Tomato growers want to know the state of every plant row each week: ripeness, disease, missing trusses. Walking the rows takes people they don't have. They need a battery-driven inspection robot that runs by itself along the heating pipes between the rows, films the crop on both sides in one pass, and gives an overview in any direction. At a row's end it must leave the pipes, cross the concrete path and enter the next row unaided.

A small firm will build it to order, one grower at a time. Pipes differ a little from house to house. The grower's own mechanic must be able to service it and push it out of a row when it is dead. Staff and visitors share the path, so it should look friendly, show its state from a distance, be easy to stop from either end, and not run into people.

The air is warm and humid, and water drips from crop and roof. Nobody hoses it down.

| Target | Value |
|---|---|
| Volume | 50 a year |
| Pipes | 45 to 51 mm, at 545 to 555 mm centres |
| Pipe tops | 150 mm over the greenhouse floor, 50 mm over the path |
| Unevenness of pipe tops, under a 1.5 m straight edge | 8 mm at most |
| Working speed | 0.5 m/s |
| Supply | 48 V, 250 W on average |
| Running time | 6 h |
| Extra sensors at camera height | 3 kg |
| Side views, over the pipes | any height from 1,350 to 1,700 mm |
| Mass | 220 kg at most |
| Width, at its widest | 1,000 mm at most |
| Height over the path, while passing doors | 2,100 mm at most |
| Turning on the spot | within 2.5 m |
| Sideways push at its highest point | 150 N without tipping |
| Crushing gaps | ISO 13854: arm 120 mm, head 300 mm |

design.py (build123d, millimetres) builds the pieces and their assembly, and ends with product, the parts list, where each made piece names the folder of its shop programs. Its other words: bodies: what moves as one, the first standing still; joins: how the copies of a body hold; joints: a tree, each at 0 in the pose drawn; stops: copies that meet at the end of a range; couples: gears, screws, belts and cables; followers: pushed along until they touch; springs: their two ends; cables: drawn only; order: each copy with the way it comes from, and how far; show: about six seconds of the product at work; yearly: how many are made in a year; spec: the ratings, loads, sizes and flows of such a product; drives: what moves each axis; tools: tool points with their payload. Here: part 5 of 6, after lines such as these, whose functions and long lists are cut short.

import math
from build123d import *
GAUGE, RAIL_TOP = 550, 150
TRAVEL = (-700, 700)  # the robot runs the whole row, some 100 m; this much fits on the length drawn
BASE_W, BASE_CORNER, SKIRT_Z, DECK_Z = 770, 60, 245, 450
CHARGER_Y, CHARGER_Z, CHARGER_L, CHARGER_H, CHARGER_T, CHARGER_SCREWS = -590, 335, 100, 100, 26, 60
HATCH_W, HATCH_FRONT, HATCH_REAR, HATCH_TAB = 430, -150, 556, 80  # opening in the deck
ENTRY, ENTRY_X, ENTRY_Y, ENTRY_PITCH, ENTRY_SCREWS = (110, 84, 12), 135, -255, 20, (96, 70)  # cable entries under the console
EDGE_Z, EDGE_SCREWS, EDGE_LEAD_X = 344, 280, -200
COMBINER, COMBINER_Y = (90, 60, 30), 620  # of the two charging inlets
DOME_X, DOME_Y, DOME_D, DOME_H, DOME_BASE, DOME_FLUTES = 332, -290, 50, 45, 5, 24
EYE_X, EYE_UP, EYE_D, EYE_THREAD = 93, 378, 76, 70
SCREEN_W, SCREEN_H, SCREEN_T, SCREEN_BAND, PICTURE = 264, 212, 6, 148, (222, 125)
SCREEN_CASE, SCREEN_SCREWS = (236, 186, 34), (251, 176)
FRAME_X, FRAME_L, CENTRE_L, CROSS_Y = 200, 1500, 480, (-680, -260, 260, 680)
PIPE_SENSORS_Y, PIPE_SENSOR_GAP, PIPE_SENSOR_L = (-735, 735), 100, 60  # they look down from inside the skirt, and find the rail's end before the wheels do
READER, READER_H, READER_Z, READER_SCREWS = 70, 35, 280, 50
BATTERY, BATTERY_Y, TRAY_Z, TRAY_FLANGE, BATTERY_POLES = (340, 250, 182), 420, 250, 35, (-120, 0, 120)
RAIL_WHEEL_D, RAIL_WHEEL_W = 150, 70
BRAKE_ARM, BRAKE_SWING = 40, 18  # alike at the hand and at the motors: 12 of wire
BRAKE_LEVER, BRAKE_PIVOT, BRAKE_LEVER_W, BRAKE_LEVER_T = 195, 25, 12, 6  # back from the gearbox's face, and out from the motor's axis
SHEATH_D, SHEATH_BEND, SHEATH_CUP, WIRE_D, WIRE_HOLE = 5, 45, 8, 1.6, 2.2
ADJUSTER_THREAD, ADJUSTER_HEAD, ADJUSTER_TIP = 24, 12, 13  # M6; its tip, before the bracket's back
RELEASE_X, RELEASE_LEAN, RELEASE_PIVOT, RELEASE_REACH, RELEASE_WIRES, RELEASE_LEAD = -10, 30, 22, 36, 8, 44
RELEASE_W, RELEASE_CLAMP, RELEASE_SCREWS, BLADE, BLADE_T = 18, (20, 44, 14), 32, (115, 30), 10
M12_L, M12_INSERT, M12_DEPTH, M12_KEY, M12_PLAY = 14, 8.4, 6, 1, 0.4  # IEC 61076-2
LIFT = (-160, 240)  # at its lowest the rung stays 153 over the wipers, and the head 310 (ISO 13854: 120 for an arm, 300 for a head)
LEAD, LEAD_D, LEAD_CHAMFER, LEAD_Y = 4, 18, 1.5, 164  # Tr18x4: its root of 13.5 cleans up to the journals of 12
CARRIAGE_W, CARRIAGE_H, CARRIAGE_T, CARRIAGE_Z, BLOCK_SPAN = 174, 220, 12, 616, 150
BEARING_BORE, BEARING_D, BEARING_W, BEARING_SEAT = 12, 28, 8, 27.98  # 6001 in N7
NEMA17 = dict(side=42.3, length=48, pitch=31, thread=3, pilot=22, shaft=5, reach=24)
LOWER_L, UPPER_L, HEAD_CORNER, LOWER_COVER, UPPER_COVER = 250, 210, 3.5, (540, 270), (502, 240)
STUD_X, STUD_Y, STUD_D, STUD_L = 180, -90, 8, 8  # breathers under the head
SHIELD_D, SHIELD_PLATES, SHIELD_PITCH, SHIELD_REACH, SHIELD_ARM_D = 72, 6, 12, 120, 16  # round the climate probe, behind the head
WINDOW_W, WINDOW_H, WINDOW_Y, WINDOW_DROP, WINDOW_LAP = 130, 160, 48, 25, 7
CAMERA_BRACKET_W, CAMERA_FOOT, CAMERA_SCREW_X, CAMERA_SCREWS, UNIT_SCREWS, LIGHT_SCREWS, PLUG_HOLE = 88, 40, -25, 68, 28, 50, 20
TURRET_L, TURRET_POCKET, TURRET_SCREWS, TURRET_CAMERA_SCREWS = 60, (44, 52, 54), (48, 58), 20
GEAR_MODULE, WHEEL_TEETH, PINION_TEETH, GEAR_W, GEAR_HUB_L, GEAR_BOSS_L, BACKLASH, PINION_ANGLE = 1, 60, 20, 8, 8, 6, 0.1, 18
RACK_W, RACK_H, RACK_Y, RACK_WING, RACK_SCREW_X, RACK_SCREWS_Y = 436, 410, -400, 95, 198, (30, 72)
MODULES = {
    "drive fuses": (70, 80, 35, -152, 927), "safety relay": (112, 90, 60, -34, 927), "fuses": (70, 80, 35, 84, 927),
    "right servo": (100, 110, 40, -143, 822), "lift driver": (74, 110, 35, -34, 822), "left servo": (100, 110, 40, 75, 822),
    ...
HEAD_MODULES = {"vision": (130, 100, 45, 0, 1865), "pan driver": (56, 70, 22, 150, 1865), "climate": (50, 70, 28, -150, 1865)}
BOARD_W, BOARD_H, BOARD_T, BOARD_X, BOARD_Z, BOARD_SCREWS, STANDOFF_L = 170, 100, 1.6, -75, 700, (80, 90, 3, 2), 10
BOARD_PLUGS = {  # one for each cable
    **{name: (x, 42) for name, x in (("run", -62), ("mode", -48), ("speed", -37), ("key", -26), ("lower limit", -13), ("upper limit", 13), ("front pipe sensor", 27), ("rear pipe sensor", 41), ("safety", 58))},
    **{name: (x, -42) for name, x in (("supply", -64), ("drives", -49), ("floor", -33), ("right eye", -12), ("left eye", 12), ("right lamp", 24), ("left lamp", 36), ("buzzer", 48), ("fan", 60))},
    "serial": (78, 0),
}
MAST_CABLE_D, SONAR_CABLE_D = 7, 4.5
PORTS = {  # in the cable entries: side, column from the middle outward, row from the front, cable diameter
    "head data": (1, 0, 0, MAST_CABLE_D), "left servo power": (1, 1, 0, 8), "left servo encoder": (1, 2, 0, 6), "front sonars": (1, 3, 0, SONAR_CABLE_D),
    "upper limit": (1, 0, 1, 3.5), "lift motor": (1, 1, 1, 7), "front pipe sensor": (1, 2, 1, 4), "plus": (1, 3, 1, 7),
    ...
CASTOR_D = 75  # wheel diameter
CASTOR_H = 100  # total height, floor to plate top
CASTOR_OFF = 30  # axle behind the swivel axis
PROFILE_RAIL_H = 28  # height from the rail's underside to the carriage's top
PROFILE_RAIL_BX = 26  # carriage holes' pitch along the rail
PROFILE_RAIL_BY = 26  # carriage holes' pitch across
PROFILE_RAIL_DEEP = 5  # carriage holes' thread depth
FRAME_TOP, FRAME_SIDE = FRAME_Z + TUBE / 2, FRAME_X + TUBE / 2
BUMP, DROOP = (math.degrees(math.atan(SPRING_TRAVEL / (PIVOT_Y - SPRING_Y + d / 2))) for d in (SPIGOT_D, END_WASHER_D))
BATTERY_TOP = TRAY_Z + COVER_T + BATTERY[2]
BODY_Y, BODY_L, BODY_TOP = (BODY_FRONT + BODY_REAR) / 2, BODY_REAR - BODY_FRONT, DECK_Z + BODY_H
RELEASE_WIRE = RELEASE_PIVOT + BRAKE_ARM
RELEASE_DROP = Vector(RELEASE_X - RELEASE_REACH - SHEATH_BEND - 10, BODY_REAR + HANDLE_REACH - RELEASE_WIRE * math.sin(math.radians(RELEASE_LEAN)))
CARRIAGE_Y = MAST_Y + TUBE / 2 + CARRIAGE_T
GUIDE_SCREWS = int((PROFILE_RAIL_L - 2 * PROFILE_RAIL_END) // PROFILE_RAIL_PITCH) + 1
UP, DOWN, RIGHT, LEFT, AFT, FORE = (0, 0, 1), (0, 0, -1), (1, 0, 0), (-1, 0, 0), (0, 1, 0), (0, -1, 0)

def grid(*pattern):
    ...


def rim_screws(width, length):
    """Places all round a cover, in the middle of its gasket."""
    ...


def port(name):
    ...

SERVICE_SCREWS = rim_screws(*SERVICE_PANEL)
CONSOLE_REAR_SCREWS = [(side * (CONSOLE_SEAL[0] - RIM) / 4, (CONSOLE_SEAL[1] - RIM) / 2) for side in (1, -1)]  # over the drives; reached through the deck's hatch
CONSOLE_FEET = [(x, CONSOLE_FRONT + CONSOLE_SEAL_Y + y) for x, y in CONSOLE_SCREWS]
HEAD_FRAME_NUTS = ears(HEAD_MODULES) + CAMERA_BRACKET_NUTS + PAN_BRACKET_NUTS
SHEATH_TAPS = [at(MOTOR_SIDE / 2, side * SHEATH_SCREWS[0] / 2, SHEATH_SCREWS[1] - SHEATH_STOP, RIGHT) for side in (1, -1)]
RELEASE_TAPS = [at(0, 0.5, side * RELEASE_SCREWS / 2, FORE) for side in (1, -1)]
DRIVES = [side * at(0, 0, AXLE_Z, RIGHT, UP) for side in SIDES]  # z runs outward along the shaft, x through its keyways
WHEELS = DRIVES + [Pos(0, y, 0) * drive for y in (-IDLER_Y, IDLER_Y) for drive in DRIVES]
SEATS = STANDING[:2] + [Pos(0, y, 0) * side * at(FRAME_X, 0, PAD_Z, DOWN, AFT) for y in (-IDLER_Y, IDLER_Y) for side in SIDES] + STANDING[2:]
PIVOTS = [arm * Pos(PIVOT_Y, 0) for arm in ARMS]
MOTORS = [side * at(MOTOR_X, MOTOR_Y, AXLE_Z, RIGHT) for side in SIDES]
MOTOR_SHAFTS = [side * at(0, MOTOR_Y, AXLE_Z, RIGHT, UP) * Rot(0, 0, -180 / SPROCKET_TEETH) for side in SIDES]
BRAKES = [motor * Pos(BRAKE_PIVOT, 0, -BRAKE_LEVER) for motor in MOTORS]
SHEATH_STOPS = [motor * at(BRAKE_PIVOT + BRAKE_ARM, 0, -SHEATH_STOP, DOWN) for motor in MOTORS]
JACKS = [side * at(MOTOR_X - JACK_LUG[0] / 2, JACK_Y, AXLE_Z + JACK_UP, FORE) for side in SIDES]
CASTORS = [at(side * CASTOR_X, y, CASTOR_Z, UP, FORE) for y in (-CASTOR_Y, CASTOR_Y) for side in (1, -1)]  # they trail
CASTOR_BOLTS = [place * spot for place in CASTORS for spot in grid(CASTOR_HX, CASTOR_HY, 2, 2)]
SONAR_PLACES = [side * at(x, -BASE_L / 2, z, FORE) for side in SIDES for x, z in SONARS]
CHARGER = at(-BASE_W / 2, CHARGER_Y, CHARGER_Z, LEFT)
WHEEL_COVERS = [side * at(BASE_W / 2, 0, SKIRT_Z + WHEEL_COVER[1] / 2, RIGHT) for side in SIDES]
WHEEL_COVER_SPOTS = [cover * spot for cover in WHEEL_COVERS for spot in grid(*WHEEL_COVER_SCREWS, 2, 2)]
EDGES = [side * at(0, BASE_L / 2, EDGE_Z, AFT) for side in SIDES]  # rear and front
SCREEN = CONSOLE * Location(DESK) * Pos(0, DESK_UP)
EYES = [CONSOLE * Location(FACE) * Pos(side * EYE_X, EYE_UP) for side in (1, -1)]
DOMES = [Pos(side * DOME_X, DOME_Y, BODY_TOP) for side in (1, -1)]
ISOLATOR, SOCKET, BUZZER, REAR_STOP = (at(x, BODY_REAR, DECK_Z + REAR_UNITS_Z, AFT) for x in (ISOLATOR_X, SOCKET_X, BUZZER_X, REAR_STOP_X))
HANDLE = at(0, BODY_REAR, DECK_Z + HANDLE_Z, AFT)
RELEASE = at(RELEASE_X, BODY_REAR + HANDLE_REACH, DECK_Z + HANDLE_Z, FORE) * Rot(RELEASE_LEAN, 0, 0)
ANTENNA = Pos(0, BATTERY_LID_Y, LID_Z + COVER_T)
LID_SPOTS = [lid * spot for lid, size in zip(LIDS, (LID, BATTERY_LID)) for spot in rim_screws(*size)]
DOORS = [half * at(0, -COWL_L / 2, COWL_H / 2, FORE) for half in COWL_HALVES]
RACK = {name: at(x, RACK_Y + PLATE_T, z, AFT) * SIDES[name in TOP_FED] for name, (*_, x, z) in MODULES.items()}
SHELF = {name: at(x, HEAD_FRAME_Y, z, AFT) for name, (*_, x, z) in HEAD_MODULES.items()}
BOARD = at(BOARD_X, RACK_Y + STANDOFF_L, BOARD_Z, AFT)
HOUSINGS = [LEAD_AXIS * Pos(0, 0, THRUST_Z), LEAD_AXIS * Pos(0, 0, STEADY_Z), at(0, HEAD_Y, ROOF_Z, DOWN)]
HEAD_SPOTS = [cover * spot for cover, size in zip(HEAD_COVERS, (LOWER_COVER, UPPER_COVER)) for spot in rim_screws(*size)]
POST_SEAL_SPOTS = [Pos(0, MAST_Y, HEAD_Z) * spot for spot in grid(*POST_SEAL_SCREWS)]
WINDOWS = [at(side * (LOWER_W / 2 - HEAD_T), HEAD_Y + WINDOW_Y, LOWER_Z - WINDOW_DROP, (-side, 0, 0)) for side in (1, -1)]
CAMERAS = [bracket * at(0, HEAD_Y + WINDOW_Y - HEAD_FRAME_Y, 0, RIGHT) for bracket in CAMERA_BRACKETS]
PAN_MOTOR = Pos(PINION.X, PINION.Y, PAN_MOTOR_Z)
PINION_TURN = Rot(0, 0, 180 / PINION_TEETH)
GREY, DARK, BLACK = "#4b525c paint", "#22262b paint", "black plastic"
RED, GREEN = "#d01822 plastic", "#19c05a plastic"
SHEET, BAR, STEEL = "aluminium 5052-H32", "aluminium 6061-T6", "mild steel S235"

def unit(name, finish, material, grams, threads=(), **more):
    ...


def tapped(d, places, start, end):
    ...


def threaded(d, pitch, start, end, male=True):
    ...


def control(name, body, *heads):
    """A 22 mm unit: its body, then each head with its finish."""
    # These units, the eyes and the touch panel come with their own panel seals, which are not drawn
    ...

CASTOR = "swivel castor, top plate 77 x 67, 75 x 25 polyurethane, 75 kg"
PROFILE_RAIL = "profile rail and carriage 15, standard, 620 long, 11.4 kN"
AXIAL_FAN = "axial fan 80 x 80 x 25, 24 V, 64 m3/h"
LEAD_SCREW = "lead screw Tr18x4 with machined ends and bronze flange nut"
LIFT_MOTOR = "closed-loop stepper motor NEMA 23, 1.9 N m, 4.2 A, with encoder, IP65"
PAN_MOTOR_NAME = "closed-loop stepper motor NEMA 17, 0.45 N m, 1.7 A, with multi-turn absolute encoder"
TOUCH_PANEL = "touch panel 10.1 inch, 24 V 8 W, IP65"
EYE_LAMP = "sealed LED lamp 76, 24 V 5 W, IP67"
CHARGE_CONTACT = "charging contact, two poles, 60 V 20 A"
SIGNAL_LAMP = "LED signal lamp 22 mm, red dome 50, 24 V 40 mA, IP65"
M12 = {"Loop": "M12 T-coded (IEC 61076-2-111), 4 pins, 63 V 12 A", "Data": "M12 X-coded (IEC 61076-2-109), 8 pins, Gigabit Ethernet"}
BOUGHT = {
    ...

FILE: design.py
    "Safety edge": unit("safety bumper 760 x 56 x 120, skinned foam on an aluminium rail, overtravel 80, 8.2 kohm end resistor, 24 V 10 mA, IP65", "black rubber", "rubber EPDM", 1050,
                        tapped(5, grid(EDGE_SCREWS, 0, 3, 1), 0, 10)),
    "Castor plate": unit(CASTOR, "zinc steel", "steel DC01", 153),
    "Castor fork": unit(CASTOR, "zinc steel", "steel DC01", 194),
    "Castor wheel": unit(CASTOR, "#3a3a3c plastic", "TPU", 87),

    "Pipe sensor": unit("photoelectric sensor M18 x 1, background suppressed beyond 125, 24 V 10 mA, IP67", "black paint", "brass C360", 60, threaded(18, 1, 1, PIPE_SENSOR_L - 1)),
    "Sonar": unit("ultrasonic sensor M18 x 1, two switching distances, each on a normally closed output, 24 V 30 mA, IP67", GREY, "ABS", 25, threaded(18, 1, 0, -25)),
    **{name: unit("sensor nut M18 x 1", "nickel", "brass C360", 8, threaded(18, 1, 0, 4, False)) for name in ("Pipe sensor nut", "Sonar nut")},
    "Tube plug": unit("tube end plug, for tube 40 x 40 x 1-2.5", BLACK, "polyethylene", 9),
    "Pillow block washer": unit("heavy washer DIN 7349 10.5 x 25 x 4", "zinc steel", STEEL, 13),
    **{f"{use} socket": unit(f"circular connector {kind}, panel mount M16 x 1.5, IP67", "nickel", "brass C360", 18, threaded(16, 1.5, 0, -10) + threaded(12, 1, 5, M12_L)) for use, kind in M12.items()},
    **{f"{use} plug": unit(f"moulded plug of a cordset, {kind}, IP67", BLACK, "TPU", 15, threaded(12, 1, 6, M12_L, False)) for use, kind in M12.items()},
    "Bulkhead nut": unit("lock nut M16 x 1.5", "nickel", "brass C360", 4, threaded(16, 1.5, 0, 4, False)),
    "Payload plug": unit("screw plug M16 x 1.5 with its seal, IP67", BLACK, "PA6", 4, threaded(16, 1.5, 0, -10)),
    **{f"Cable entry {hand}": unit("split cable entry frame with its gasket and slit grommets, 12 ports for cables of 3 to 9, IP65", "#8c9094 plastic", "PA6", 90) for hand in ("right", "left")},
    "Pan seal": unit("V-ring seal VA-16, NBR", "black rubber", "rubber", 1),
    "Tag reader": unit("UHF RFID reader, range 500, CAN, 24 V 2 W, IP67", BLACK, "ABS", 220, tapped(4, grid(READER_SCREWS, 0, 2, 1), 0, 12)),
    "Battery": unit("lithium iron phosphate battery 48 V 40 Ah with protection board (BMS), thermistor and 60 A fuse, in a sealed case, IP65", "#24446e paint", "steel DC01", 22000),
    "Guide rail": unit(PROFILE_RAIL, "steel", "bearing steel 100Cr6", 890),
    "Guide block": unit(PROFILE_RAIL, "steel", "bearing steel 100Cr6", 180, tapped(4, grid(PROFILE_RAIL_BX, PROFILE_RAIL_BY, 2, 2), PROFILE_RAIL_H, PROFILE_RAIL_H - PROFILE_RAIL_DEEP)),
    "Limit switch": unit("flat inductive sensor, range 5, 24 V 10 mA, IP67", "orange plastic", "ABS", 20),
    "Circlip": unit("shaft circlip DIN 471 12 x 1, groove 11.5 x 1.1", "blackened steel", "spring steel", 0.5, flexible=True),
    "Lead screw": unit(LEAD_SCREW, "steel", "steel C45", 790, threaded(12, 1, -2 * BEARING_W, -2 * BEARING_W - 8)),
    "Lead nut": unit(LEAD_SCREW, "bronze", "phosphor bronze", 200),
    "Coupling": unit("clamp coupling 25 x 30, bores 8 and 10, 5 N m", "aluminium", "aluminium 7075-T6", 35),
    "Lift motor": unit(LIFT_MOTOR, "black paint", "electrical steel M400-50A", 1400),
    "Lift motor shaft": unit(LIFT_MOTOR, "steel", "stainless steel 303", 16),
    "Grommet": unit("slit sealing grommet for a 20 mm hole, 2 mm panel, which grips a cable of 7, IP65", "black rubber", "rubber EPDM", 3, flexible=True),
    "Deck grommet": unit("slit push-in rubber grommet for a 20 mm hole, 20 x 15, 2 mm panel", "black rubber", "rubber EPDM", 2, flexible=True),
    "Charge contact": unit(CHARGE_CONTACT, BLACK, "PA6", 280, tapped(5, grid(CHARGER_SCREWS, 0, 2, 1), 0, 15)),
    "Charge strip": unit(CHARGE_CONTACT, "copper", "copper", 9),
    "Servo driver": unit("servo driver 48 V, 12 A rated, 36 A peak, CAN, with stop and creep inputs, encoder output and brake output", "black paint", "aluminium 6063-T6", 450),
    "Lift driver": unit("closed-loop stepper driver 48 V 5.6 A, CAN, with two safe-torque-off (STO) inputs", "black paint", "aluminium 6063-T6", 300),
    "Fuse block": unit("fuse block 80 V 100 A with four ways for 80 V fuses and a return bar", BLACK, "PA6", 220),
    "Precharge relay": unit("precharge relay 48 V with a resistor of 22 ohm 25 W, coil 24 V 1 W", "#d8d8d2 plastic", "PA6", 110),
    "Brake chopper": unit("brake chopper, switches at 60 V, with a resistor of 3 ohm, 50 W steady, and a thermal cut-out (NC, 120 C)", "aluminium", "aluminium 6063-T6", 320),
    "Charge combiner": unit("ideal-diode combiner 60 V 20 A, two inlets, each with a 25 A fuse, IP65", "aluminium", "aluminium 6063-T6", 210),
    "Contactor": unit("DC contactor 48 V 80 A with mirror contact, coil 24 V 3 W", "#d8d8d2 plastic", "PA6", 250),
    "Safety relay": unit("configurable safety relay 24 V 6 W, 24 inputs, 12 outputs with off-delay, speed monitor for two encoders, contactor feedback, manual reset", "yellow plastic", "PA6", 600),
    "Branch breaker": unit("electronic circuit breaker 24 V, four branches of 1 to 4 A", "#d8d8d2 plastic", "PA6", 110),
    "Converter 24 V": unit("DC-DC converter 48 V to 24 V 6.3 A", "aluminium", "aluminium 6063-T6", 280),
    "Converter 12 V": unit("DC-DC converter 48 V to 12 V 5 A", "aluminium", "aluminium 6063-T6", 120),
    "Computer": unit("fanless industrial computer 12 V 25 W", "#30343a paint", "aluminium 6063-T6", 950),
    "Radio": unit("Wi-Fi and 4G router 12 V 4 W", "#30343a paint", "aluminium 6063-T6", 110),
    "Screen case": unit(TOUCH_PANEL, "#b4b8bd paint", "aluminium A380", 1000, tapped(4, grid(*SCREEN_SCREWS, 2, 2), 0, SCREEN_T - 1)),
    "Screen frame": unit(TOUCH_PANEL, "#7d8590 plastic", "PC", 20),
    "Screen glass": unit(TOUCH_PANEL, "#9db4dc plastic", "glass", 70),
    "Eye lamp": unit(EYE_LAMP, "black paint", "aluminium A380", 160, threaded(EYE_THREAD, 2, 0, -25)),
    "Eye lens": unit(EYE_LAMP, "chrome", "glass", 50),
    "Eye nut": unit("lamp ring nut M70 x 2", BLACK, "PA6", 10, threaded(EYE_THREAD, 2, 0, 6, False)),
    **control("lit push button 22 mm, green, 24 V 20 mA", "Run button", ("Run lens", GREEN)),
    **control("selector switch 22 mm, 24 V 3 A", "Selector", ("Selector grip", BLACK)),
    **control("key switch 22 mm, 24 V 3 A", "Key switch", ("Key switch lock", "#3a3a3c plastic")),
    **control("push button 22 mm, green, 24 V 3 A", "Reset button", ("Reset cap", "#1f9c80 plastic")),
    **control("emergency stop 22 mm, head 40, two NC contacts, 24 V 3 A", "Console stop", ("Console stop head", RED)),
    **control("emergency stop 22 mm, head 40, two NC contacts, 24 V 3 A", "Rear stop", ("Rear stop head", RED)),
    "Shoulder lamp": unit(SIGNAL_LAMP, "chrome", "PA6", 40, threaded(22, 1.5, 0, -16)),
    "Shoulder lamp lens": unit(SIGNAL_LAMP, RED, "PC", 12),
    "Isolator": unit("battery isolator switch 60 V 100 A, flange 76 with four holes and its seal, two M8 studs, IP65", BLACK, "PA6-GF30", 290),
    **control("charging socket 60 V 20 A, keyed, with cap", "Charge socket"),
    **control("buzzer 22 mm, 24 V 20 mA", "Buzzer"),
    **control("puck antenna, Wi-Fi and 4G", "Antenna"),
    "Panel nut": unit("ring nut M22 x 1.5", BLACK, "PA6", 2, threaded(22, 1.5, 0, 5, False)),
    "Fan frame": unit(AXIAL_FAN, BLACK, "PBT-GF30", 43.5),
    "Fan rotor": unit(AXIAL_FAN, BLACK, "PBT-GF30", 30),
    "Fan filter": unit("fan guard 80 with filter mat", BLACK, "ABS", 25),
    "Breather": unit("pressure vent M8 x 1, IP67", "stainless steel", "stainless steel 303", 8, threaded(STUD_D, 1, 0, -STUD_L)),
    "Climate probe": unit("temperature and humidity probe M8 x 1, with sintered cap", "stainless steel", "stainless steel 303", 20, threaded(STUD_D, 1, 0, -STUD_L)),
    "Radiation shield": unit("multi-plate radiation shield 72 on a hollow arm, for a probe M8 x 1", "white plastic", "PC", 130, threaded(STUD_D, 1, -2, STUD_L, False) + [
        {"male": True, "d": 16, "pitch": 1.5, "from": [0, -SHIELD_REACH, SHIELD_ARM_D / 2 + 3], "to": [0, -SHIELD_REACH - 10, SHIELD_ARM_D / 2 + 3]}]),
    "Side camera": unit("GigE camera 5 MP with a lens of 100 degrees across the diagonal, M12 X-coded socket, PoE 3 W", "black paint", "aluminium 6061-T6", 190,
                        tapped(3, grid(UNIT_SCREWS, 0, 2, 1), 0, 9) + threaded(12, 1, -5, -M12_L)),
    "Light bar": unit("machine-vision bar light in an aluminium case, white, 24 V 6 W", "aluminium", "aluminium 6063-T6", 130, tapped(5, grid(LIGHT_SCREWS, 0, 2, 1), 0, 15)),
    "Top camera": unit("USB camera with lens, 5 V 1 W", "black paint", "aluminium 6061-T6", 60, tapped(3, grid(TURRET_CAMERA_SCREWS, 0, 2, 1), 0, 9)),
    "Vision computer": unit("fanless vision computer 24 V 20 W with two PoE ports and light outputs", "#30343a paint", "aluminium 6063-T6", 700),
    "Pan driver": unit("closed-loop stepper driver 24 V 2 A, CAN", "black paint", "aluminium 6063-T6", 90),
    "Climate sensor": unit("transmitter for a temperature and humidity probe, 24 V 1 W", "white plastic", "ABS", 90),
    "Pan motor": unit(PAN_MOTOR_NAME, "black paint", "electrical steel M400-50A", 380, tapped(3, grid(NEMA17["pitch"], NEMA17["pitch"], 2, 2), 0, -7)),
    "Pan motor shaft": unit(PAN_MOTOR_NAME, "steel", "stainless steel 303", 7),
}


# ---------------------------------------------------------------- Order of assembly


def c(name, *numbers):
    """Copies of a piece, by their numbers or ranges of them."""
    return [f"{name}-{k}" for part in numbers or (1,) for k in (part if isinstance(part, range) else (part,))]


def every(name, count):
    return c(name, range(1, count + 1))


def nth(name, each, *sets):
    """The copies of the sets named, where a set has that many."""
    return c(name, *(range(each * (k - 1) + 1, each * k + 1) for k in sets))


def put(copies, way=None, travel=None, **more):
    return {"put": copies, **({"from": list(way), "travel": travel} if way else {}), **more}


def steer(copies, *moves):
    return {"put": copies, "path": [list(Vector(way) * length) for way, length in moves]}


def group(name, *steps):
    return {"group": name, "steps": list(steps)}


def outward(place):
    return tuple(Plane(place).z_dir)


def inward(place):
    return tuple(-Plane(place).z_dir)


def pillow_block(k):
    return c("Pillow block housing", k) + c("Pillow block outer ring", k) + c("Pillow block inner ring", k) + nth("Pillow block grub screw", 2, k)


def bearing(k):
    return c("Bearing outer ring", k) + c("Bearing inner ring", k)


def castor(k):
    return c("Castor plate", k) + c("Castor fork", k) + c("Castor wheel", k)


def wheel_steps(k):
    out = outward(WHEELS[k - 1])
    return [put(c("Hub key", k), UP, 20), put(c("Hub", k), out, 200), put(c("Drive wheel", k) if k < 3 else c("Idler wheel", k - 2), out, 150),
            put(nth("Wheel washer", 4, k), out, 40), put(nth("Wheel screw", 4, k), out, 90)]


def end_steps(k):
    out = outward(WHEELS[k - 1])
    return [put(c("End washer", k), out, 40), put(c("End screw", k), out, 50)]


def seat_steps(way, *blocks):
    """The shaft is set square to the frame, and its blocks are tightened, drilled and pinned."""
    return [put(nth(f"Pillow block {part}", 2, *blocks), way, 100) for part in ("washer", "bolt", "pin")]


def arm_steps(k):
    """A drive is built whole on the bench; it hangs from the frame by its pivot screw and its droop screw."""
    out, back, beyond = outward(DRIVES[k - 1]), inward(DRIVES[k - 1]), outward(MOTORS[k - 1] * SHEATH_TAPS[0])
    return [put(c("Motor plate", k)), put(c("Jack lug", k) + c("Pad", k + 6), back, 20),
            group(f"hood {k}", put(c("Chain hood", k)), put(nth("Guard nut", 2, k), UP, 10)), put([f"@hood {k}"], out, 20),
            put(c("Pivot tube", k) + c("Spring foot", k), out, 20), put(c("Spring spigot", k), UP, 20), put(c("Arm plate", k), out, 20), put(c("Pad", k), out, 20),
            put(c("Pivot bush", 2 * k - 1), out, 30), put(c("Pivot bush", 2 * k), back, 30),
            group(f"wheel sprocket {k}", put(c("Wheel sprocket", k)), put(c("Wheel sprocket screw", k), UP, 30)), put([f"@wheel sprocket {k}"], DOWN, 110),
            group(f"shaft {k}", put(c("Drive shaft", k)), put(c("Sprocket key", k), UP, 20)), put([f"@shaft {k}"], out, 200),
            put(pillow_block(k + 6), back, 60), put(pillow_block(k), out, 220), *seat_steps(UP, k, k + 6), *wheel_steps(k),
            put(c("Wheel spacer", k), out, 100), put(c("Floor wheel key", k), UP, 20), put(c("Floor wheel", k) + c("Floor tyre", k), out, 70), *end_steps(k),
            group(f"adjuster {k}", put(c("Cable adjuster", k)), put(c("Adjuster nut", 2 * k - 1), out, 30)),
            group(f"sheath stop {k}", put(c("Sheath bracket", k)), put([f"@adjuster {k}"], back, 30), put(c("Adjuster nut", 2 * k), out, 30)),
            group(f"motor {k}", put(c("Gearmotor case", k) + c("Gearmotor shaft", k) + c("Brake lever", k)), put(c("Motor sprocket", k), out, 50),
                  put(c("Motor sprocket screw", k), tuple(Plane(MOTOR_SHAFTS[k - 1]).x_dir), 30), put([f"@sheath stop {k}"], beyond, 20), put(nth("Sheath bracket screw", 2, k), beyond, 20)),
            put(c("Nut plate", k), DOWN, 110), put([f"@motor {k}"], back, 60),
            put(c("Chain", k), in_place="wound"),  # laid round both sprockets and closed with its connecting link
            put(c("Jack screw", k), outward(JACKS[k - 1]), 35), put(nth("Gearmotor bolt", 4, k), back, 40),
            put(c("Chain guard", k), DOWN, 20), put(nth("Guard screw", 2, k), DOWN, 20), put(c("Arm spring", k), UP, 100)]


def hang_steps(k):
    out, back = outward(DRIVES[k - 1]), inward(DRIVES[k - 1])
    return [group(f"drive {k}", *arm_steps(k)), put([f"@drive {k}"], DOWN, 200), put(c("Pivot screw", k), out, 130), put(c("Pivot washer", k), back, 30), put(c("Pivot nut", k), back, 30),
            put(c("Droop sleeve", k), DOWN, 140), put(c("End washer", k + 6), DOWN, 40), put(c("Droop screw", k), DOWN, 160)]


def idler_group(k):
    return group(f"idler {k}", put(c("Idler axle", k)), *(step for wheel in (2 * k + 1, 2 * k + 2)
                 for step in (put(pillow_block(wheel), outward(WHEELS[wheel - 1]), 220), *wheel_steps(wheel), *end_steps(wheel))))


def panel_steps(copies, place, nut, travel=70):
    return [put(copies, outward(place), travel), put(nut, inward(place), travel)]


def window_group(k):
    into_head = outward(WINDOWS[k - 1])
    return [group(f"window {k}", put(c("Window", k)), put(c("Lens hood", k), into_head, 20), put(c("Hood collar", k), inward(CAMERAS[k - 1]), 20)),
            steer([f"@window {k}"], (into_head, 30), (UP, WINDOW_DROP), (AFT, 200))]


def camera_group(k):
    out, back = outward(CAMERAS[k - 1]), inward(CAMERAS[k - 1])
    return [group(f"cameras {k}", put(c("Camera bracket", k)), put(c("Side camera", k) + nth("Light bar", 2, k), out, 30), put(nth("Camera screw", 2, k) + nth("Light screw", 4, k), back, 20),
                  put(c("Data plug", k + 2), back, 20)),
            steer([f"@cameras {k}"], (back, 30), (AFT, 180))]


FRAME_STEPS = [
    put(c("Side tube")), put(every("Cross tube", 4), LEFT, 50), put(c("Side tube", 2), LEFT, 50), put(every("Centre tube", 2), UP, 60),
    put(c("Pad", range(3, 7)) + every("Pivot lug", 4), DOWN, 20), put(c("Pad", 9, 10), UP, 20), put(every("Spring seat", 2), UP, 20), put(c("Spring spigot", 3, 4), DOWN, 50),
    *(step for k in (1, 2) for step in (group(f"channel {k}", put(c("Castor bracket", k)), put(nth("Castor nut", 8, k), UP, 10), put(nth("Castor hanger", 2, k), UP, 50)),
                                          put([f"@channel {k}"], DOWN, 60))),
    put(every("Sensor bracket", 2), RIGHT, 60),
    *(step for k in range(1, 7) for step in (group(f"outrigger {k}", put(c("Deck bracket", k)), put(c("Deck bracket nut", k), DOWN, 10)), put([f"@outrigger {k}"], UP, 20))),
    put(c("Cable stay"), UP, 20), put(c("Cable shelf"), AFT, 20), put(c("Reader plate"), UP, 50),
    group("tray", put(c("Battery tray")), put(every("Strap nut", 2), DOWN, 10)), put(["@tray"], UP, 100),
    put(c("Tube plug", 1, 2), FORE, 20), put(c("Tube plug", 3, 4), AFT, 20),
]
RUNNING_GEAR_STEPS = [
    *hang_steps(1), *hang_steps(2), *(step for k in (1, 2) for step in (idler_group(k), put([f"@idler {k}"], DOWN, 200))), *seat_steps(DOWN, 3, 4, 5, 6),
    *(put(castor(k), DOWN, 50) for k in (1, 2, 3, 4)),
    *(steer([f"Castor bolt-{k}"], (DOWN, 20), (RIGHT if spot.position.X > CASTORS[(k - 1) // 4].position.X else LEFT, 15), (DOWN, 100)) for k, spot in enumerate(CASTOR_BOLTS, 1)),
    put(every("Pipe sensor", 2), DOWN, 70), put(c("Pipe sensor nut", 1, 2), DOWN, 30), put(c("Pipe sensor nut", 3, 4), UP, 70),
    put(c("Tag reader") + c("Floor camera"), DOWN, 120), put(every("Reader screw", 2) + every("Floor camera screw", 2), UP, 50),
]
LIFT_STEPS = [
    group("screw", put(c("Lead screw") + c("Lead nut")), put(c("Nut block"), UP, 340),
          group("thrust", put(c("Bearing housing")), put(bearing(2), DOWN, 30), put(bearing(1), DOWN, 30), put(c("Buffer"), UP, 20)),
          put(["@thrust"], DOWN, 70), put(c("Lock nut"), DOWN, 50), put(c("Bearing bracket"), DOWN, 50), put(nth("Housing screw", 4, 1), DOWN, 30), put(c("Coupling"), DOWN, 30),
          group("lift motor", put(c("Lift motor bracket")), put(c("Lift motor") + c("Lift motor shaft"), DOWN, 60), put(every("Lift motor screw", 4), DOWN, 120)),
          put(["@lift motor"], DOWN, 30),
          group("steady", put(c("Bearing housing", 2)), put(bearing(3), DOWN, 30), put(c("Bearing bracket", 2), DOWN, 20), put(nth("Housing screw", 4, 2), DOWN, 30), put(c("Buffer", 2), DOWN, 60)),
          put(["@steady"], UP, 80), put(c("Circlip"), UP, 20)),
    group("tower", put(c("Tower foot")), put(every("Tower post", 2), UP, 20), put(every("Guide rail", 2), FORE, 20), put(every("Guide screw", 2 * GUIDE_SCREWS), FORE, 30),
          put(c("Guide block", 1, 3), UP, 700), put(c("Guide block", 2, 4), UP, 500), put(every("Limit switch", 2), RIGHT, 20), put(every("Limit screw", 4), RIGHT, 30)),
    put(["@tower"], UP, 50), put(every("Tower washer", 4), UP, 20), put(every("Tower screw", 4), UP, 40), put(["@screw"], AFT, 100), put(every("Bracket screw", 12), AFT, 20),
    put(c("Carriage"), FORE, 40), put(every("Block screw", 16) + every("Nut block screw", 2), FORE, 40),
    steer(c("Lead nut screw", 1, 2, 4), (DOWN, 25), (RIGHT, 18), (AFT, 120)), steer(c("Lead nut screw", 3), (DOWN, 25), (AFT, 120)),
    group("mast", put(c("Mast post")), put(every("Mast rung", 2), LEFT, 20), put(c("Mast post", 2), LEFT, 20),
          put(every("Mast sleeve", 4) + every("Head sleeve", 4), FORE, 50), put(c("Cable shelf", 2), FORE, 20), put(every("Post cap", 2), UP, 20), put(c("Grommet", 1, 2), FORE, 10)),
    put(["@mast"], FORE, 40), put(every("Mast screw", 4), FORE, 70),
    put(every("Loop socket", 2) + every("Data socket", 2), DOWN, 30), put(every("Bulkhead nut", 4), UP, 20), put(every("Loop plug", 2) + every("Data plug", 2), DOWN, 20),
]
BASE_STEPS = [
    put(c("Battery"), UP, 220), group("strap", put(c("Battery strap")), put(every("Battery pad", 2), DOWN, 10)), put(["@strap"], UP, 60), put(every("Strap screw", 2), UP, 30),
    group("base", put(c("Deck")), put(c("Skirt front"), DOWN, 20), put(c("Skirt rear"), DOWN, 20), put(every("Deck nut", 4) + every("Combiner nut", 2), DOWN, 10), put(every("Entry nut", 8), UP, 10),
          *(put(nth("Wheel cover nut", 4, k), inward(cover), 10) for k, cover in enumerate(WHEEL_COVERS, 1)),
          put(c("Cable entry right") + c("Cable entry left"), DOWN, 20), put(every("Entry screw", 8), DOWN, 30),
          *(step for k in (1, 2) for step in panel_steps(nth("Sonar", 4, k), SONAR_PLACES[4 * k - 1], nth("Sonar nut", 4, k), 40)),
          *panel_steps(c("Charge contact") + every("Charge strip", 2), CHARGER, every("Charge contact screw", 2), 20),
          *(step for k, edge in enumerate(EDGES, 1) for step in panel_steps(c("Safety edge", k), edge, nth("Safety edge screw", 3, k), 20)),
          put(c("Charge combiner"), UP, 20), put(every("Combiner screw", 2), UP, 20)),
    put(["@base"], UP, 1500), put(every("Deck screw", 6), UP, 20),
    *(put(copies, outward(cover), 20) for k, cover in enumerate(WHEEL_COVERS, 1) for copies in (c("Wheel cover", k), nth("Wheel cover screw", 4, k))),
    group("rack", put(c("Electronics rack")), put(every("Standoff", 6), FORE, 20), put(every("Module nut", 2 * len(MODULES)), FORE, 10),
          put(every("Servo driver", 2) + every("Contactor", 2) + every("Fuse block", 2)
              + [f"{name}-1" for name in ("Lift driver", "Precharge relay", "Brake chopper", "Safety relay", "Branch breaker", "Converter 24 V", "Computer", "Converter 12 V", "Radio", "Controller board")], AFT, 100),
          put(every("Module screw", 2 * len(MODULES)) + every("Board screw", 6), AFT, 100)),
    put(["@rack"], UP, 50), put(every("Rack screw", 4), UP, 20),
]
CONSOLE_STEPS = [
    group("console", put(c("Console wrap")), put(c("Face backing"), inward(EYES[0]), 20), put(c("Well wall", 1, 3), inward(SCREEN), 30), put(c("Well wall", 2, 4), inward(SCREEN), 30),
          put(every("Well floor", 2), inward(SCREEN), 20), put(every("Service standoff", len(SERVICE_SCREWS)), FORE, 10), put(c("Console edge right"), RIGHT, 20), put(c("Console edge left"), LEFT, 20),
          put(c("Console side"), RIGHT, 50), put(c("Console side", 2), LEFT, 50),
          group("console foot", put(c("Console foot")), put(every("Console standoff", len(CONSOLE_FEET)), UP, 10)), put(["@console foot"], DOWN, 20), put(c("Console gasket"), DOWN, 20),
          *panel_steps(c("Screen case") + c("Screen frame") + c("Screen glass"), SCREEN, every("Screen screw", 4), 50),
          *(step for k in (1, 2) for step in panel_steps(c("Eye lamp", k) + c("Eye lens", k), EYES[0], c("Eye nut", k))),
          *(step for k, parts in enumerate((c("Run button") + c("Run lens"), c("Selector", 1) + c("Selector grip", 1), c("Selector", 2) + c("Selector grip", 2),
                                            c("Key switch") + c("Key switch lock"), c("Reset button") + c("Reset cap"), c("Console stop") + c("Console stop head")), 1)
            for step in panel_steps(parts, SCREEN, c("Panel nut", k), 60))),
    put(["@console"], UP, 600), put(c("Console screw", range(len(CONSOLE_REAR_SCREWS) + 1, len(CONSOLE_FEET) + 1)), DOWN, 250),
    steer(every("Console screw", len(CONSOLE_REAR_SCREWS)), (DOWN, 20), (AFT, 75), (UP, 100)),
]
BODY_STEPS = [
    group("body", put(c("Body wrap")), put(every("Lid standoff", len(LID_SPOTS)), DOWN, 10), put(every("Isolator nut", 4), FORE, 10), put(c("Body edge"), RIGHT, 20), put(c("Body edge", 2), LEFT, 20),
          *(group(f"body side {k}", put(c("Body side", k)), put(nth("Foot nut", 4, k), UP, 10)) for k in (1, 2)),
          put(["@body side 1"], RIGHT, 50), put(["@body side 2"], LEFT, 50),
          *(step for k in (1, 2) for step in panel_steps(c("Shoulder lamp", k) + c("Shoulder lamp lens", k), DOMES[0], c("Panel nut", 6 + k))),
          put(c("Isolator"), AFT, 70), put(every("Isolator screw", 4), AFT, 20), *panel_steps(c("Charge socket") + c("Buzzer"), SOCKET, c("Panel nut", 9, 10), 50),
          *panel_steps(c("Rear stop") + c("Rear stop head"), REAR_STOP, c("Panel nut", 12), 60), *panel_steps(c("Push handle"), HANDLE, every("Handle washer", 2), 20), put(every("Handle screw", 2), FORE, 30)),
    steer(["@body"], (AFT, 50), (UP, 1300)), put(every("Foot screw", 8), DOWN, 250), put(c("Deck grommet"), UP, 10),
    put(c("Brake release") + c("Release lever"), inward(RELEASE * RELEASE_TAPS[0]), 15),
    *(put(copies, outward(RELEASE * RELEASE_TAPS[0]), 30) for copies in (c("Release clamp"), every("Release screw", 2))),
    *(group(f"cowl {k}", put(c("Cowl half", k)), put(nth("Cowl door nut", 4, k), inward(door), 10)) for k, door in enumerate(DOORS, 1)),
    group("lid", put(c("Lid")), put(["@cowl 1"], UP, 20), put(["@cowl 2"], UP, 20), put(c("Cowl top"), UP, 20), put(every("Wiper nut", 4), DOWN, 10),
          *(put(copies, outward(door), 20) for k, door in enumerate(DOORS, 1) for copies in (c("Cowl door", k), nth("Cowl door screw", 4, k)))),
    group("battery lid", put(c("Battery lid")), *panel_steps(c("Antenna"), ANTENNA, c("Panel nut", 11), 50)),
    put(c("Lid gasket") + c("Battery gasket"), UP, 1000), put(["@lid"], UP, 1000), put(["@battery lid"], UP, 50), put(every("Lid screw", len(LID_SPOTS)), UP, 30),
    put(c("Wiper"), AFT, 40), put(c("Wiper", 2), FORE, 40), put(every("Wiper screw", 4), UP, 20),
    group("service", put(c("Service panel")), put(c("Fan frame") + c("Fan rotor"), FORE, 20), put(every("Fan filter", 2), AFT, 20),
          put(every("Fan screw", 4) + every("Outlet screw", 4), AFT, 50), put(every("Fan nut", 8), FORE, 20)),
    put(c("Service gasket"), AFT, 20), put(["@service"], AFT, 50), put(every("Service screw", len(SERVICE_SCREWS)), AFT, 20),
]
LOWER_SPOTS = len(rim_screws(*LOWER_COVER))
BOXES = {"lower": every("Head standoff", LOWER_SPOTS), "upper": c("Head standoff", range(LOWER_SPOTS + 1, len(HEAD_SPOTS) + 1))}
HEAD_STEPS = [
    group("head", put(c("Head floor")), group("head frame", put(c("Head frame")), put(every("Head nut", 4) + every("Head frame nut", len(HEAD_FRAME_NUTS)), FORE, 10)), put(["@head frame"], UP, 20),
          *(group(f"{box} wrap", put(c(f"Head {box} rim")), put(standoffs, FORE, 10), put(c(f"Head {box} wrap"), FORE, 20),
                  *([put(every("Payload nut", 4), AFT, 10)] if box == "lower" else [])) for box, standoffs in BOXES.items()),
          put(["@lower wrap"], UP, 480), steer(c("Head ledge"), (FORE, 5), (UP, 220)), put(["@upper wrap"], UP, 220), put(c("Head roof"), UP, 20),
          group("post seal", put(c("Seal plate")), put(every("Seal standoff", len(POST_SEAL_SPOTS)), UP, 10), put(c("Post gasket"), DOWN, 20)),
          steer(["@post seal"], (AFT, 30), (UP, 35), (AFT, 160)), put(every("Breather", 2), DOWN, 20),
          put(every("Payload screw", 4) + c("Payload plug"), FORE, 30), put(c("Bulkhead nut", 6), AFT, 270), *window_group(1), *window_group(2),
          group("pan bearings", put(c("Bearing housing", 3)), put(bearing(5), UP, 30), put(bearing(4), UP, 30)),
          steer(["@pan bearings"], (DOWN, 29), (AFT, 160)), put(nth("Housing screw", 4, 3), UP, 20), steer(c("Pan wheel"), (DOWN, 13), (AFT, 160)),
          group("turret", put(c("Turret")), put(c("Pan spindle"), DOWN, 20), put(every("Spindle screw", 4), DOWN, 70), put(c("Pan seal"), DOWN, 70),
                group("top camera", put(c("Turret cover")), put(c("Top camera"), FORE, 20), put(every("Top camera screw", 2), AFT, 20)),
                put(["@top camera"], AFT, 70), put(every("Turret screw", 4), AFT, 20)),
          put(["@turret"], UP, 60), steer(c("Lock nut", 2), (DOWN, 12), (AFT, 160)), steer(c("Pan wheel screw"), (RIGHT, 15), (AFT, 160)),
          group("pan motor", put(c("Pan bracket")), put(c("Pan motor") + c("Pan motor shaft"), DOWN, 40), put(every("Pan motor screw", 4), UP, 40), put(c("Pan pinion"), UP, 30),
                put(c("Pinion screw"), tuple(Plane(PINION_TURN).x_dir), 20)),
          steer(["@pan motor"], (DOWN, 24), (AFT, 160)), put(every("Pan bracket screw", 2), AFT, 160),
          put(c("Vision computer") + c("Pan driver") + c("Climate sensor"), AFT, 160), put(every("Head module screw", 2 * len(HEAD_MODULES)), AFT, 160),
          *camera_group(1), *camera_group(2), put(every("Camera bracket screw", 4), AFT, 170)),
    put(["@head"], UP, 240), put(every("Head screw", 4) + c("Grommet", 3, 4), AFT, 170), put(every("Seal screw", len(POST_SEAL_SPOTS)), DOWN, 20),
    group("climate", put(c("Head lower cover")), put(c("Radiation shield"), AFT, 20), put(c("Bulkhead nut", 5), FORE, 20), put(c("Climate probe"), DOWN, 100)),
    put([f"Head {box} gasket-1" for box in BOXES], AFT, 20), put(["@climate"], AFT, 30), put(c("Head upper cover"), AFT, 20), put(every("Head cover screw", len(HEAD_SPOTS)), AFT, 20),
]
TRACK_STEPS = [put(every("Rail sleeper", 3)), put(every("Rail saddle", 6), UP, 20), put(every("Rail pipe", 2), UP, 30)]
ROBOT_STEPS = FRAME_STEPS + RUNNING_GEAR_STEPS + LIFT_STEPS + BASE_STEPS + CONSOLE_STEPS + BODY_STEPS + HEAD_STEPS


def placed(steps):
    return [copy for step in steps for copy in (placed(step["steps"]) if "group" in step else step["put"]) if copy[0] != "@"]


# ---------------------------------------------------------------- Bodies, joins and joints


def wheel_parts(k):
    return [f"{name}-{k}" for name in ("Pillow block inner ring", "Hub key", "Hub", "End washer", "End screw")] \
        + nth("Pillow block grub screw", 2, k) + nth("Wheel washer", 4, k) + nth("Wheel screw", 4, k)


HANDS, ENDS = {"right": 1, "left": 2}, {"front": 1, "rear": 2}
PAN_PARTS = ["Turret-1", "Turret cover-1", "Top camera-1", "Pan spindle-1", "Pan seal-1", "Pan wheel-1", "Pan wheel screw-1", "Lock nut-2", *c("Bearing inner ring", 4, 5),
             *every("Spindle screw", 4), *every("Turret screw", 4), *every("Top camera screw", 2)]
PINION_PARTS = ["Pan motor shaft-1", "Pan pinion-1", "Pinion screw-1"]
TURNING = {
    **{f"{hand} wheels": wheel_parts(k) + c("Pillow block inner ring", k + 6) + nth("Pillow block grub screw", 2, k + 6) + [f"{name}-{k}" for name in
       ("Drive shaft", "Drive wheel", "Sprocket key", "Wheel sprocket", "Wheel sprocket screw", "Wheel spacer", "Floor wheel key", "Floor wheel", "Floor tyre")] for hand, k in HANDS.items()},
    **{f"{hand} motor": [f"{name}-{k}" for name in ("Gearmotor shaft", "Motor sprocket", "Motor sprocket screw")] for hand, k in HANDS.items()},
    **{f"{hand} brake": c("Brake lever", k) for hand, k in HANDS.items()},
}
MOVING = {
    **{f"{hand} arm": [copy for copy in placed(arm_steps(k)) if copy not in TURNING[f"{hand} wheels"] + TURNING[f"{hand} motor"] + TURNING[f"{hand} brake"] + c("Arm spring", k)]
       for hand, k in HANDS.items()},
    **TURNING,
    "release": c("Release lever"),
    **{f"{end} idler": c("Idler axle", k) + nth("Idler wheel", 2, k) + wheel_parts(2 * k + 1) + wheel_parts(2 * k + 2) for end, k in ENDS.items()},
    **{f"castor {part} {k}": c(f"Castor {part}", k) for k in (1, 2, 3, 4) for part in ("fork", "wheel")},
    "lead screw": ["Lead screw-1", "Coupling-1", "Lift motor shaft-1", "Lock nut-1", "Circlip-1", *every("Bearing inner ring", 3)],
    "mast": ["Lead nut-1", "Nut block-1", "Carriage-1", *every("Lead nut screw", 4), *every("Guide block", 4), *every("Block screw", 16), *every("Nut block screw", 2),
             *every("Mast post", 2), *every("Mast rung", 2), *c("Grommet", 1, 2), *every("Post cap", 2), *every("Mast screw", 4), *every("Mast sleeve", 4), *every("Head sleeve", 4),
             "Cable shelf-2", "Loop socket-2", "Loop plug-2", "Data socket-2", "Data plug-2", *c("Bulkhead nut", 3, 4),
             *(copy for copy in placed(HEAD_STEPS) if copy not in PAN_PARTS + PINION_PARTS)],
    "turret": PAN_PARTS,
    "pinion": PINION_PARTS,
}
CHASSIS = [copy for copy in placed(ROBOT_STEPS) if not any(copy in body for body in MOVING.values())]


def joined(how, firsts, seconds):
    """Each of the first copies to each of the second."""
    return [[first, second, how] for first in firsts for second in seconds]


def paired(how, firsts, seconds):
    return [[first, second, how] for first, second in zip(firsts, seconds)]


JOINS = [
    *(join for k in (1, 2, 3) for join in joined("weld", nth("Rail saddle", 2, k), c("Rail sleeper", k)) + paired("weld", nth("Rail saddle", 2, k), every("Rail pipe", 2))),
    *joined("weld", every("Cross tube", 4) + c("Battery tray"), every("Side tube", 2)),
    *joined("weld", c("Cross tube", 2, 3) + c("Pad", 9, 10) + c("Reader plate") + c("Cable stay"), every("Centre tube", 2)),
    *(join for k in (1, 2) for join in joined("weld", c("Pad", k + 2, k + 4) + c("Spring seat", k) + nth("Deck bracket", 3, k), c("Side tube", k))
      + joined("weld", c("Centre tube", k) + c("Spring spigot", k + 2), c("Spring seat", k)) + joined("weld", nth("Pivot lug", 2, k), c("Cross tube", 4 - k))
      + joined("weld", nth("Castor nut", 8, k) + nth("Castor hanger", 2, k), c("Castor bracket", k)) + joined("weld", c("Castor hanger", k, k + 2), c("Side tube", k))),
    *joined("weld", every("Sensor bracket", 2), c("Side tube")), ["Cable shelf-1", "Cable stay-1", "weld"],
    *(join for k in (1, 2) for join in joined("weld", c("Chain hood", k) + c("Pivot tube", k) + c("Spring foot", k), c("Motor plate", k) + c("Arm plate", k))
      + paired("weld", c("Pad", k, k + 6) + c("Jack lug", k) + c("Spring spigot", k), c("Arm plate", k) + c("Motor plate", k, k) + c("Spring foot", k))
      + joined("press", nth("Pivot bush", 2, k), c("Pivot tube", k))),
    *(join for k in range(1, len(SEATS) + 1) for join in joined("press", nth("Pillow block pin", 2, k), c("Pillow block housing", k) + c("Pad", k))),
    *joined("weld", every("Tower post", 2), c("Tower foot")),
    *joined("weld", every("Mast rung", 2) + c("Cable shelf", 2), every("Mast post", 2)),
    *(join for k in (1, 2) for join in joined("weld", nth("Mast sleeve", 2, k) + nth("Head sleeve", 2, k) + c("Post cap", k), c("Mast post", k))),
    *joined("weld", c("Skirt front") + c("Skirt rear"), c("Deck")), ["Skirt front-1", "Skirt rear-1", "weld"],
    *(join for hand, k in HANDS.items() for join in joined("weld", c("Console wrap") + c("Console side", k) + c("Console foot"), c(f"Console edge {hand}"))),
    *joined("weld", c("Console wrap") + every("Console side", 2), c("Console foot")),
    *joined("weld", c("Face backing") + every("Well wall", 4), c("Console wrap")), *paired("weld", c("Well wall", 1, 3), c("Well wall", 2, 4)),
    *(join for k in (1, 2) for join in joined("weld", nth("Well wall", 2, k), c("Well floor", k)) + joined("weld", c("Body wrap") + c("Body side", k), c("Body edge", k))),
    *joined("weld", every("Cowl half", 2), c("Lid") + c("Cowl top")), ["Cowl half-1", "Cowl half-2", "weld"],
    *joined("weld", c("Head lower wrap") + c("Head lower rim") + c("Head frame"), c("Head floor") + c("Head ledge")),
    *joined("weld", c("Head upper wrap") + c("Head upper rim"), c("Head ledge") + c("Head roof")), *([f"Head {box} rim-1", f"Head {box} wrap-1", "weld"] for box in BOXES),
    *paired("press", every("Tube plug", 4), c("Side tube", 1, 2, 1, 2)),
    # Clinch nuts and standoffs: the sheet flows into a groove of their shank, which is drawn plain
    *joined("press", every("Strap nut", 2), c("Battery tray")), *joined("press", every("Deck nut", 4) + every("Entry nut", 8) + every("Combiner nut", 2), c("Deck")),
    *([f"Wheel cover nut-{k}", "Skirt front-1" if spot.position.Y < 0 else "Skirt rear-1", "press"] for k, spot in enumerate(WHEEL_COVER_SPOTS, 1)),
    *paired("press", every("Deck bracket nut", 6), every("Deck bracket", 6)),
    *(join for k in (1, 2) for join in joined("press", nth("Foot nut", 4, k), c("Body side", k)) + joined("press", nth("Guard nut", 2, k), c("Chain hood", k))
      + joined("press", nth("Cowl door nut", 4, k), c("Cowl half", k))),
    *joined("press", every("Standoff", 6) + every("Module nut", 2 * len(MODULES)), c("Electronics rack")),
    *joined("press", every("Console standoff", len(CONSOLE_FEET)), c("Console foot")), *joined("press", every("Service standoff", len(SERVICE_SCREWS)), c("Console wrap")),
    *joined("press", every("Lid standoff", len(LID_SPOTS)) + every("Isolator nut", 4), c("Body wrap")), *joined("press", every("Wiper nut", 4), c("Cowl top")),
    *joined("press", every("Head nut", 4) + every("Head frame nut", len(HEAD_FRAME_NUTS)), c("Head frame")), *joined("press", every("Seal standoff", len(POST_SEAL_SPOTS)), c("Seal plate")),
    *joined("press", every("Payload nut", 4), c("Head lower wrap")),
    *(join for box, standoffs in BOXES.items() for join in joined("press", standoffs, c(f"Head {box} rim"))),
    # The windows and their hoods sit on foam tape, and the top camera's lens and cover in silicone; neither is drawn
    *joined("glue", every("Window", 2), c("Head lower wrap")), *paired("glue", every("Buffer", 2), ["Bearing housing-1", "Bearing bracket-2"]),
    *paired("glue", every("Lens hood", 2), every("Window", 2)), *paired("glue", every("Hood collar", 2), every("Lens hood", 2)),
    *joined("glue", every("Battery pad", 2), c("Battery strap")), ["Console gasket-1", "Console foot-1", "glue"], ["Post gasket-1", "Seal plate-1", "glue"],
    *joined("glue", c("Screen frame") + c("Screen glass"), c("Screen case")),
    *paired("press", every("Bearing outer ring", 5), c("Bearing housing", 1, 1, 2, 3, 3)),
    *joined("clamp", c("Coupling"), c("Lead screw") + c("Lift motor shaft")), *joined("clamp", c("Brake release") + c("Release clamp"), c("Push handle")),
]


def hinge(name, on, place, axis, **more):
    return {"name": name, "type": "hinge", "on": on, "moves": name, "at": list(place.position), "axis": list(axis), **more}


ROLLING = math.degrees(2 / RAIL_WHEEL_D)  # degrees of a rail wheel to the millimetre

JOINTS = [
    # Off the rail, the robot rolls and turns on its floor wheels and castors; only its travel on the rail is a joint
    {"name": "travel", "type": "slide", "on": "track", "moves": "chassis", "at": [0, 0, RAIL_TOP], "axis": list(FORE), "range": list(TRAVEL), "lifts_off": True},
    *(hinge(f"{hand} arm", "chassis", PIVOTS[k - 1], outward(PIVOTS[k - 1]), range=[-BUMP, DROOP]) for hand, k in HANDS.items()),
    *(hinge(f"{hand} wheels", f"{hand} arm", DRIVES[k - 1] * Pos(0, 0, FRAME_X), RIGHT) for hand, k in HANDS.items()),
    *(hinge(f"{hand} motor", f"{hand} arm", MOTORS[k - 1], RIGHT) for hand, k in HANDS.items()),
    hinge("release", "chassis", RELEASE * Pos(0, RELEASE_PIVOT), inward(RELEASE), range=[0, BRAKE_SWING], holds_by="hand"),
    *(hinge(f"{hand} brake", f"{hand} arm", BRAKES[k - 1], UP, range=[0, BRAKE_SWING]) for hand, k in HANDS.items()),
    *(hinge(f"{end} idler", "chassis", WHEELS[2 * k], RIGHT) for end, k in ENDS.items()),
    *(hinge(f"castor fork {k}", "chassis", place, UP) for k, place in enumerate(CASTORS, 1)),
    *(hinge(f"castor wheel {k}", f"castor fork {k}", place * Pos(-CASTOR_OFF, 0, CASTOR_D / 2 - CASTOR_H), RIGHT) for k, place in enumerate(CASTORS, 1)),
    {"name": "lift", "type": "slide", "on": "chassis", "moves": "mast", "at": [0, CARRIAGE_Y, CARRIAGE_Z], "axis": list(UP), "range": list(LIFT)},
    hinge("lead screw", "chassis", HOUSINGS[0], DOWN),
    {**hinge("pan", "mast", HOUSINGS[2], UP, range=[-180, 180]), "moves": "turret"},
    hinge("pinion", "mast", PAN_MOTOR, UP),
]
COUPLES = [
    # Each motor turns its wheels, screw or turret; here the chain of followers is listed from the joint back to the motor
    *({"follows": f"{hand} wheels", "drive": "travel", "ratio": ROLLING, "between": [f"Drive wheel-{k}", f"Rail pipe-{k}"], "friction": True} for hand, k in HANDS.items()),
    *({"follows": f"{end} idler", "drive": "travel", "ratio": ROLLING, "between": c("Idler wheel", wheel) + c("Rail pipe", k), "friction": True} for (end, k), wheel in zip(ENDS.items(), (1, 4))),
    *({"follows": f"{hand} motor", "drive": f"{hand} wheels", "between": [f"Motor sprocket-{k}", f"Wheel sprocket-{k}"], "belt": f"Chain-{k}"} for hand, k in HANDS.items()),
    *({"follows": f"{hand} brake", "drive": "release", "ratio": 1, "cable": True} for hand in HANDS),
    {"follows": "lead screw", "drive": "lift", "ratio": 360 / LEAD, "between": ["Lead screw-1", "Lead nut-1"], "unit": True},
    {"follows": "pinion", "drive": "pan", "ratio": -WHEEL_TEETH / PINION_TEETH, "between": ["Pan pinion-1", "Pan wheel-1"]},
]


# ---------------------------------------------------------------- Cables

PLUS, MINUS, POWER, SIGNAL, DATA, SAFE = "red rubber", "black rubber", "orange rubber", "grey rubber", "blue rubber", "yellow rubber"
BEND = 3.5  # cable diameters to the radius of a bend
PLUG_H = 7  # of the plugs on the controller board
RACK_LANE, SIDE_LANE, DECK_LANE = RACK_Y + 88, FRAME_SIDE + 18, DECK_Z - 60
TRUNK_X, TRUNK_Z, TRUNK_PITCH = RACK_W / 2 + 14, 765, 8  # cables climb at the rack's sides, and leave the way to the drivers clear
TRUNKS = (  # from the front to the rear
    ("right servo encoder", "right servo power", "rear sonars", "head supply", "rear stop", "safety edge", "release", "front edge"),
    ("left servo encoder", "left servo power", "lift motor", "front sonars", "plus", "minus"),
)
SHEATH_X, SHEATH_Z = SIDE_LANE + 30, FRAME_TOP + 30
RISER_Y, DROP_Y, CROSSING_Y = HATCH_FRONT + 15, CROSS_Y[2] + 20, ENTRY_Y + 55  # where cables pass the hatch, and cross under the deck


def run(body, radius, *corners):
    """Points and directions of a cable that is tied along these corners, each one rounded."""
    corners = [Vector(corner) for corner in corners]
    legs = [b - a for a, b in zip(corners, corners[1:])]
    room = [leg.length * (0.95 if k in (0, len(legs) - 1) else 0.49) for k, leg in enumerate(legs)]  # an inner leg serves two bends
    points = [(corners[0], legs[0])]
    for corner, before, after, *most in zip(corners[1:], legs, legs[1:], room, room[1:]):
        reach = min(radius * math.tan(math.radians(before.get_angle(after)) / 2) + 1, *most)
        points += [(corner - before.normalized() * reach, before), (corner + after.normalized() * reach, after)]
    return [[body, list(point), list(way.normalized())] for point, way in points + [(corners[-1], legs[-1])]]


def cable(d, finish, *corners, body="chassis"):
    return {"d": d, "finish": finish, "through": run(body, BEND * d, *corners)}


def terminal(name, across):
    """A place on a module's terminal strip, or on a plug of the controller board."""
    if name in BOARD_PLUGS:
        return (BOARD * Pos(*BOARD_PLUGS[name], BOARD_T + PLUG_H)).position + Vector(across, 0, 0)
    module, edge = ("safety relay", 1) if name == "safety inputs" else (name, -1)
    _, height, depth, *_ = {**MODULES, **HEAD_MODULES}[module]
    return ({**RACK, **SHELF}[module] * Pos(0, edge * (height / 2 - 8), depth + 8)).position + Vector(across, 0, 0)


def into(name, across, lane):
    """The last two corners of a cable: in its lane before the module, then on the terminal."""
    end = terminal(name, across)
    return [(end.X, lane, end.Z), end]


def patch(d, finish, lane, start, end, body="chassis"):
    return cable(d, finish, *into(*start, lane)[::-1], *into(*end, lane), body=body)


def climb(side, lane, name, across):
    """Up the rack's side, then level to a terminal of its top rows."""
    return [*((side * TRUNK_X, lane, z) for z in (TRUNK_Z, terminal(name, across).Z)), *into(name, across, lane)]


def climbing(d, finish, side, lane, start, end):
    """From a terminal of the rack's lower rows to one of its top rows."""
    return cable(d, finish, *into(*start, lane)[::-1], *climb(side, lane, *end))


def back(place, depth, across=0, lead=35):
    """The first two corners of a cable that leaves a unit's back."""
    return [(place * Pos(across, 0, -z)).position for z in (depth, depth + lead)]


def from_arm(hand, lead):
    """A cable that starts on a drive's arm, and bends as that swings."""
    first, *rest = lead["through"]
    return {**lead, "through": [[f"{hand} arm", *first[1:]], *rest]}


def along(d, finish, start, name, across, lane, x=None):
    """Level from its last corner to the lane before the rack, down its side if it comes from over the drivers, then to the terminal."""
    end, last = into(name, across, lane), Vector(start[-1])
    levels = (last.Z, TRUNK_Z) if end[1].Z < TRUNK_Z < last.Z - 50 else (last.Z,)
    return cable(d, finish, *start, *((x or last.X, lane, z) for z in levels), *end)


def lane_of(name, y):
    """A place under the deck, in line with that cable's port; each row of ports has its level."""
    return Vector(port(name).X, y, DECK_LANE + (PORTS[name][2] - 1.5) * ENTRY_PITCH)


def through_port(name, start, end):
    """Corners of a cable that comes under the deck, rises through its port and runs level to its end."""
    spot = port(name)
    return [*start, lane_of(name, spot.Y), (spot.X, spot.Y, Vector(end[0]).Z), *end]


def entering(name, finish, start, module, across):
    side, *_, d = PORTS[name]
    if name in TRUNKS[side > 0]:
        spot, lane = port(name), RACK_LANE + (TRUNKS[side > 0].index(name) + 2) * TRUNK_PITCH
        return cable(d, finish, *start, lane_of(name, spot.Y), (spot.X, spot.Y, DECK_Z + 60), *climb(side, lane, module, across))
    end = into(module, across, RACK_LANE)
    straight = abs(end[1].X - port(name).X) < 1
    return cable(d, finish, *through_port(name, start, end[straight:]))


def dropping(name, start, y=None):
    """Level from its last corner, then down through the hatch."""
    foot = lane_of(name, y or DROP_Y - 14 * (PORTS[name][2] - 1))
    return [*start, (foot.X, foot.Y, Vector(start[-1]).Z), foot]


def beside_battery(place, across, depth=35, lane=SIDE_LANE):
    """From a unit in the rear wall; the way over the battery stays clear."""
    x, _, z = place.position
    return [*back(place, depth, across, 50), *((math.copysign(lane, x), BATTERY_Y + end * BATTERY[1] / 2, z) for end in (1, -1))]


def combiner(across, up=50):
    """Down on to a terminal of the charge combiner."""
    return [(across, COMBINER_Y + 8 - COMBINER[1] / 2, DECK_Z + COMBINER[2] + 8 + z) for z in (up, 0)]


def crossing(name, start, y=CROSSING_Y):
    """Along the frame, then across to its port's lane."""
    x, _, z = start[-1]
    return [*start, (x, y, z), (port(name).X, y, z)]


def pole(k, up, across=0):
    return [(BATTERY_POLES[k] + across, BATTERY_Y - BATTERY[1] / 4, BATTERY_TOP + 12 + z) for z in (0, up)]


def sonar_chain(places):
    """At each end the outputs of the upper pair lie in series, and those of the lower pair: two channels."""
    ends = lambda k, across: back(places[k], 25, across, 45)
    return [cable(SONAR_CABLE_D, SIGNAL, *ends(a, 3), *ends(b, -3)[::-1]) for a, b in ((2, 0), (0, 1), (1, 3))]


def lamp_lead(side):
    x, z = side * DOME_X, BODY_TOP - 90
    return [(x, DOME_Y, BODY_TOP - 48), (x, DOME_Y, z), (x, RISER_Y + 6, z)]


def eye_lead(eye):
    """Round the rack's wing."""
    start = back(eye, 55, 0, 30)
    return [*start, (math.copysign(RACK_W / 2 + 16, start[1].X), start[1].Y, start[1].Z)]


def bowden(hand):
    """The sheath stands between the adjuster and the hand lever's body; the wire pulls square to both levers."""
    k = HANDS[hand] - 1
    cup = (SHEATH_STOPS[k] * Pos(0, 0, ADJUSTER_THREAD + ADJUSTER_HEAD - ADJUSTER_TIP - SHEATH_CUP)).position
    boss, nipple = ((RELEASE * Pos(x, RELEASE_WIRE, (k - 0.5) * RELEASE_WIRES)).position for x in (SHEATH_CUP - RELEASE_REACH, -BLADE_T / 2))
    x = math.copysign(SHEATH_X, cup.X)
    way = run("chassis", SHEATH_BEND, cup, (x, cup.Y, cup.Z), (x, cup.Y, SHEATH_Z), (x, boss.Y, SHEATH_Z), (RELEASE_DROP.X, boss.Y, SHEATH_Z), (RELEASE_DROP.X, boss.Y, boss.Z), boss)
    sheath = from_arm(hand, {"d": SHEATH_D, "finish": MINUS, "through": way})
    eye = (BRAKES[k] * Pos(BRAKE_ARM, 0, BRAKE_LEVER_T / 2)).position
    return [sheath, {"d": WIRE_D, "finish": "steel", "through": [[f"{hand} brake", list(eye), list(inward(BRAKES[k]))], *sheath["through"], ["release", list(nipple), list(RIGHT)]]}]


def release_lead():
    """From the hand lever's switch, beside the sheaths through the deck."""
    start, x = (RELEASE * Pos(-RELEASE_REACH, RELEASE_LEAD)).position, RELEASE_DROP.X + SHEATH_D
    return [start, (x, start.Y, start.Z), *((x, RELEASE_DROP.Y, z) for z in (DECK_Z + 100, DECK_LANE)), *((across, CROSS_Y[3] - 20, DECK_LANE) for across in (x, -SIDE_LANE))]
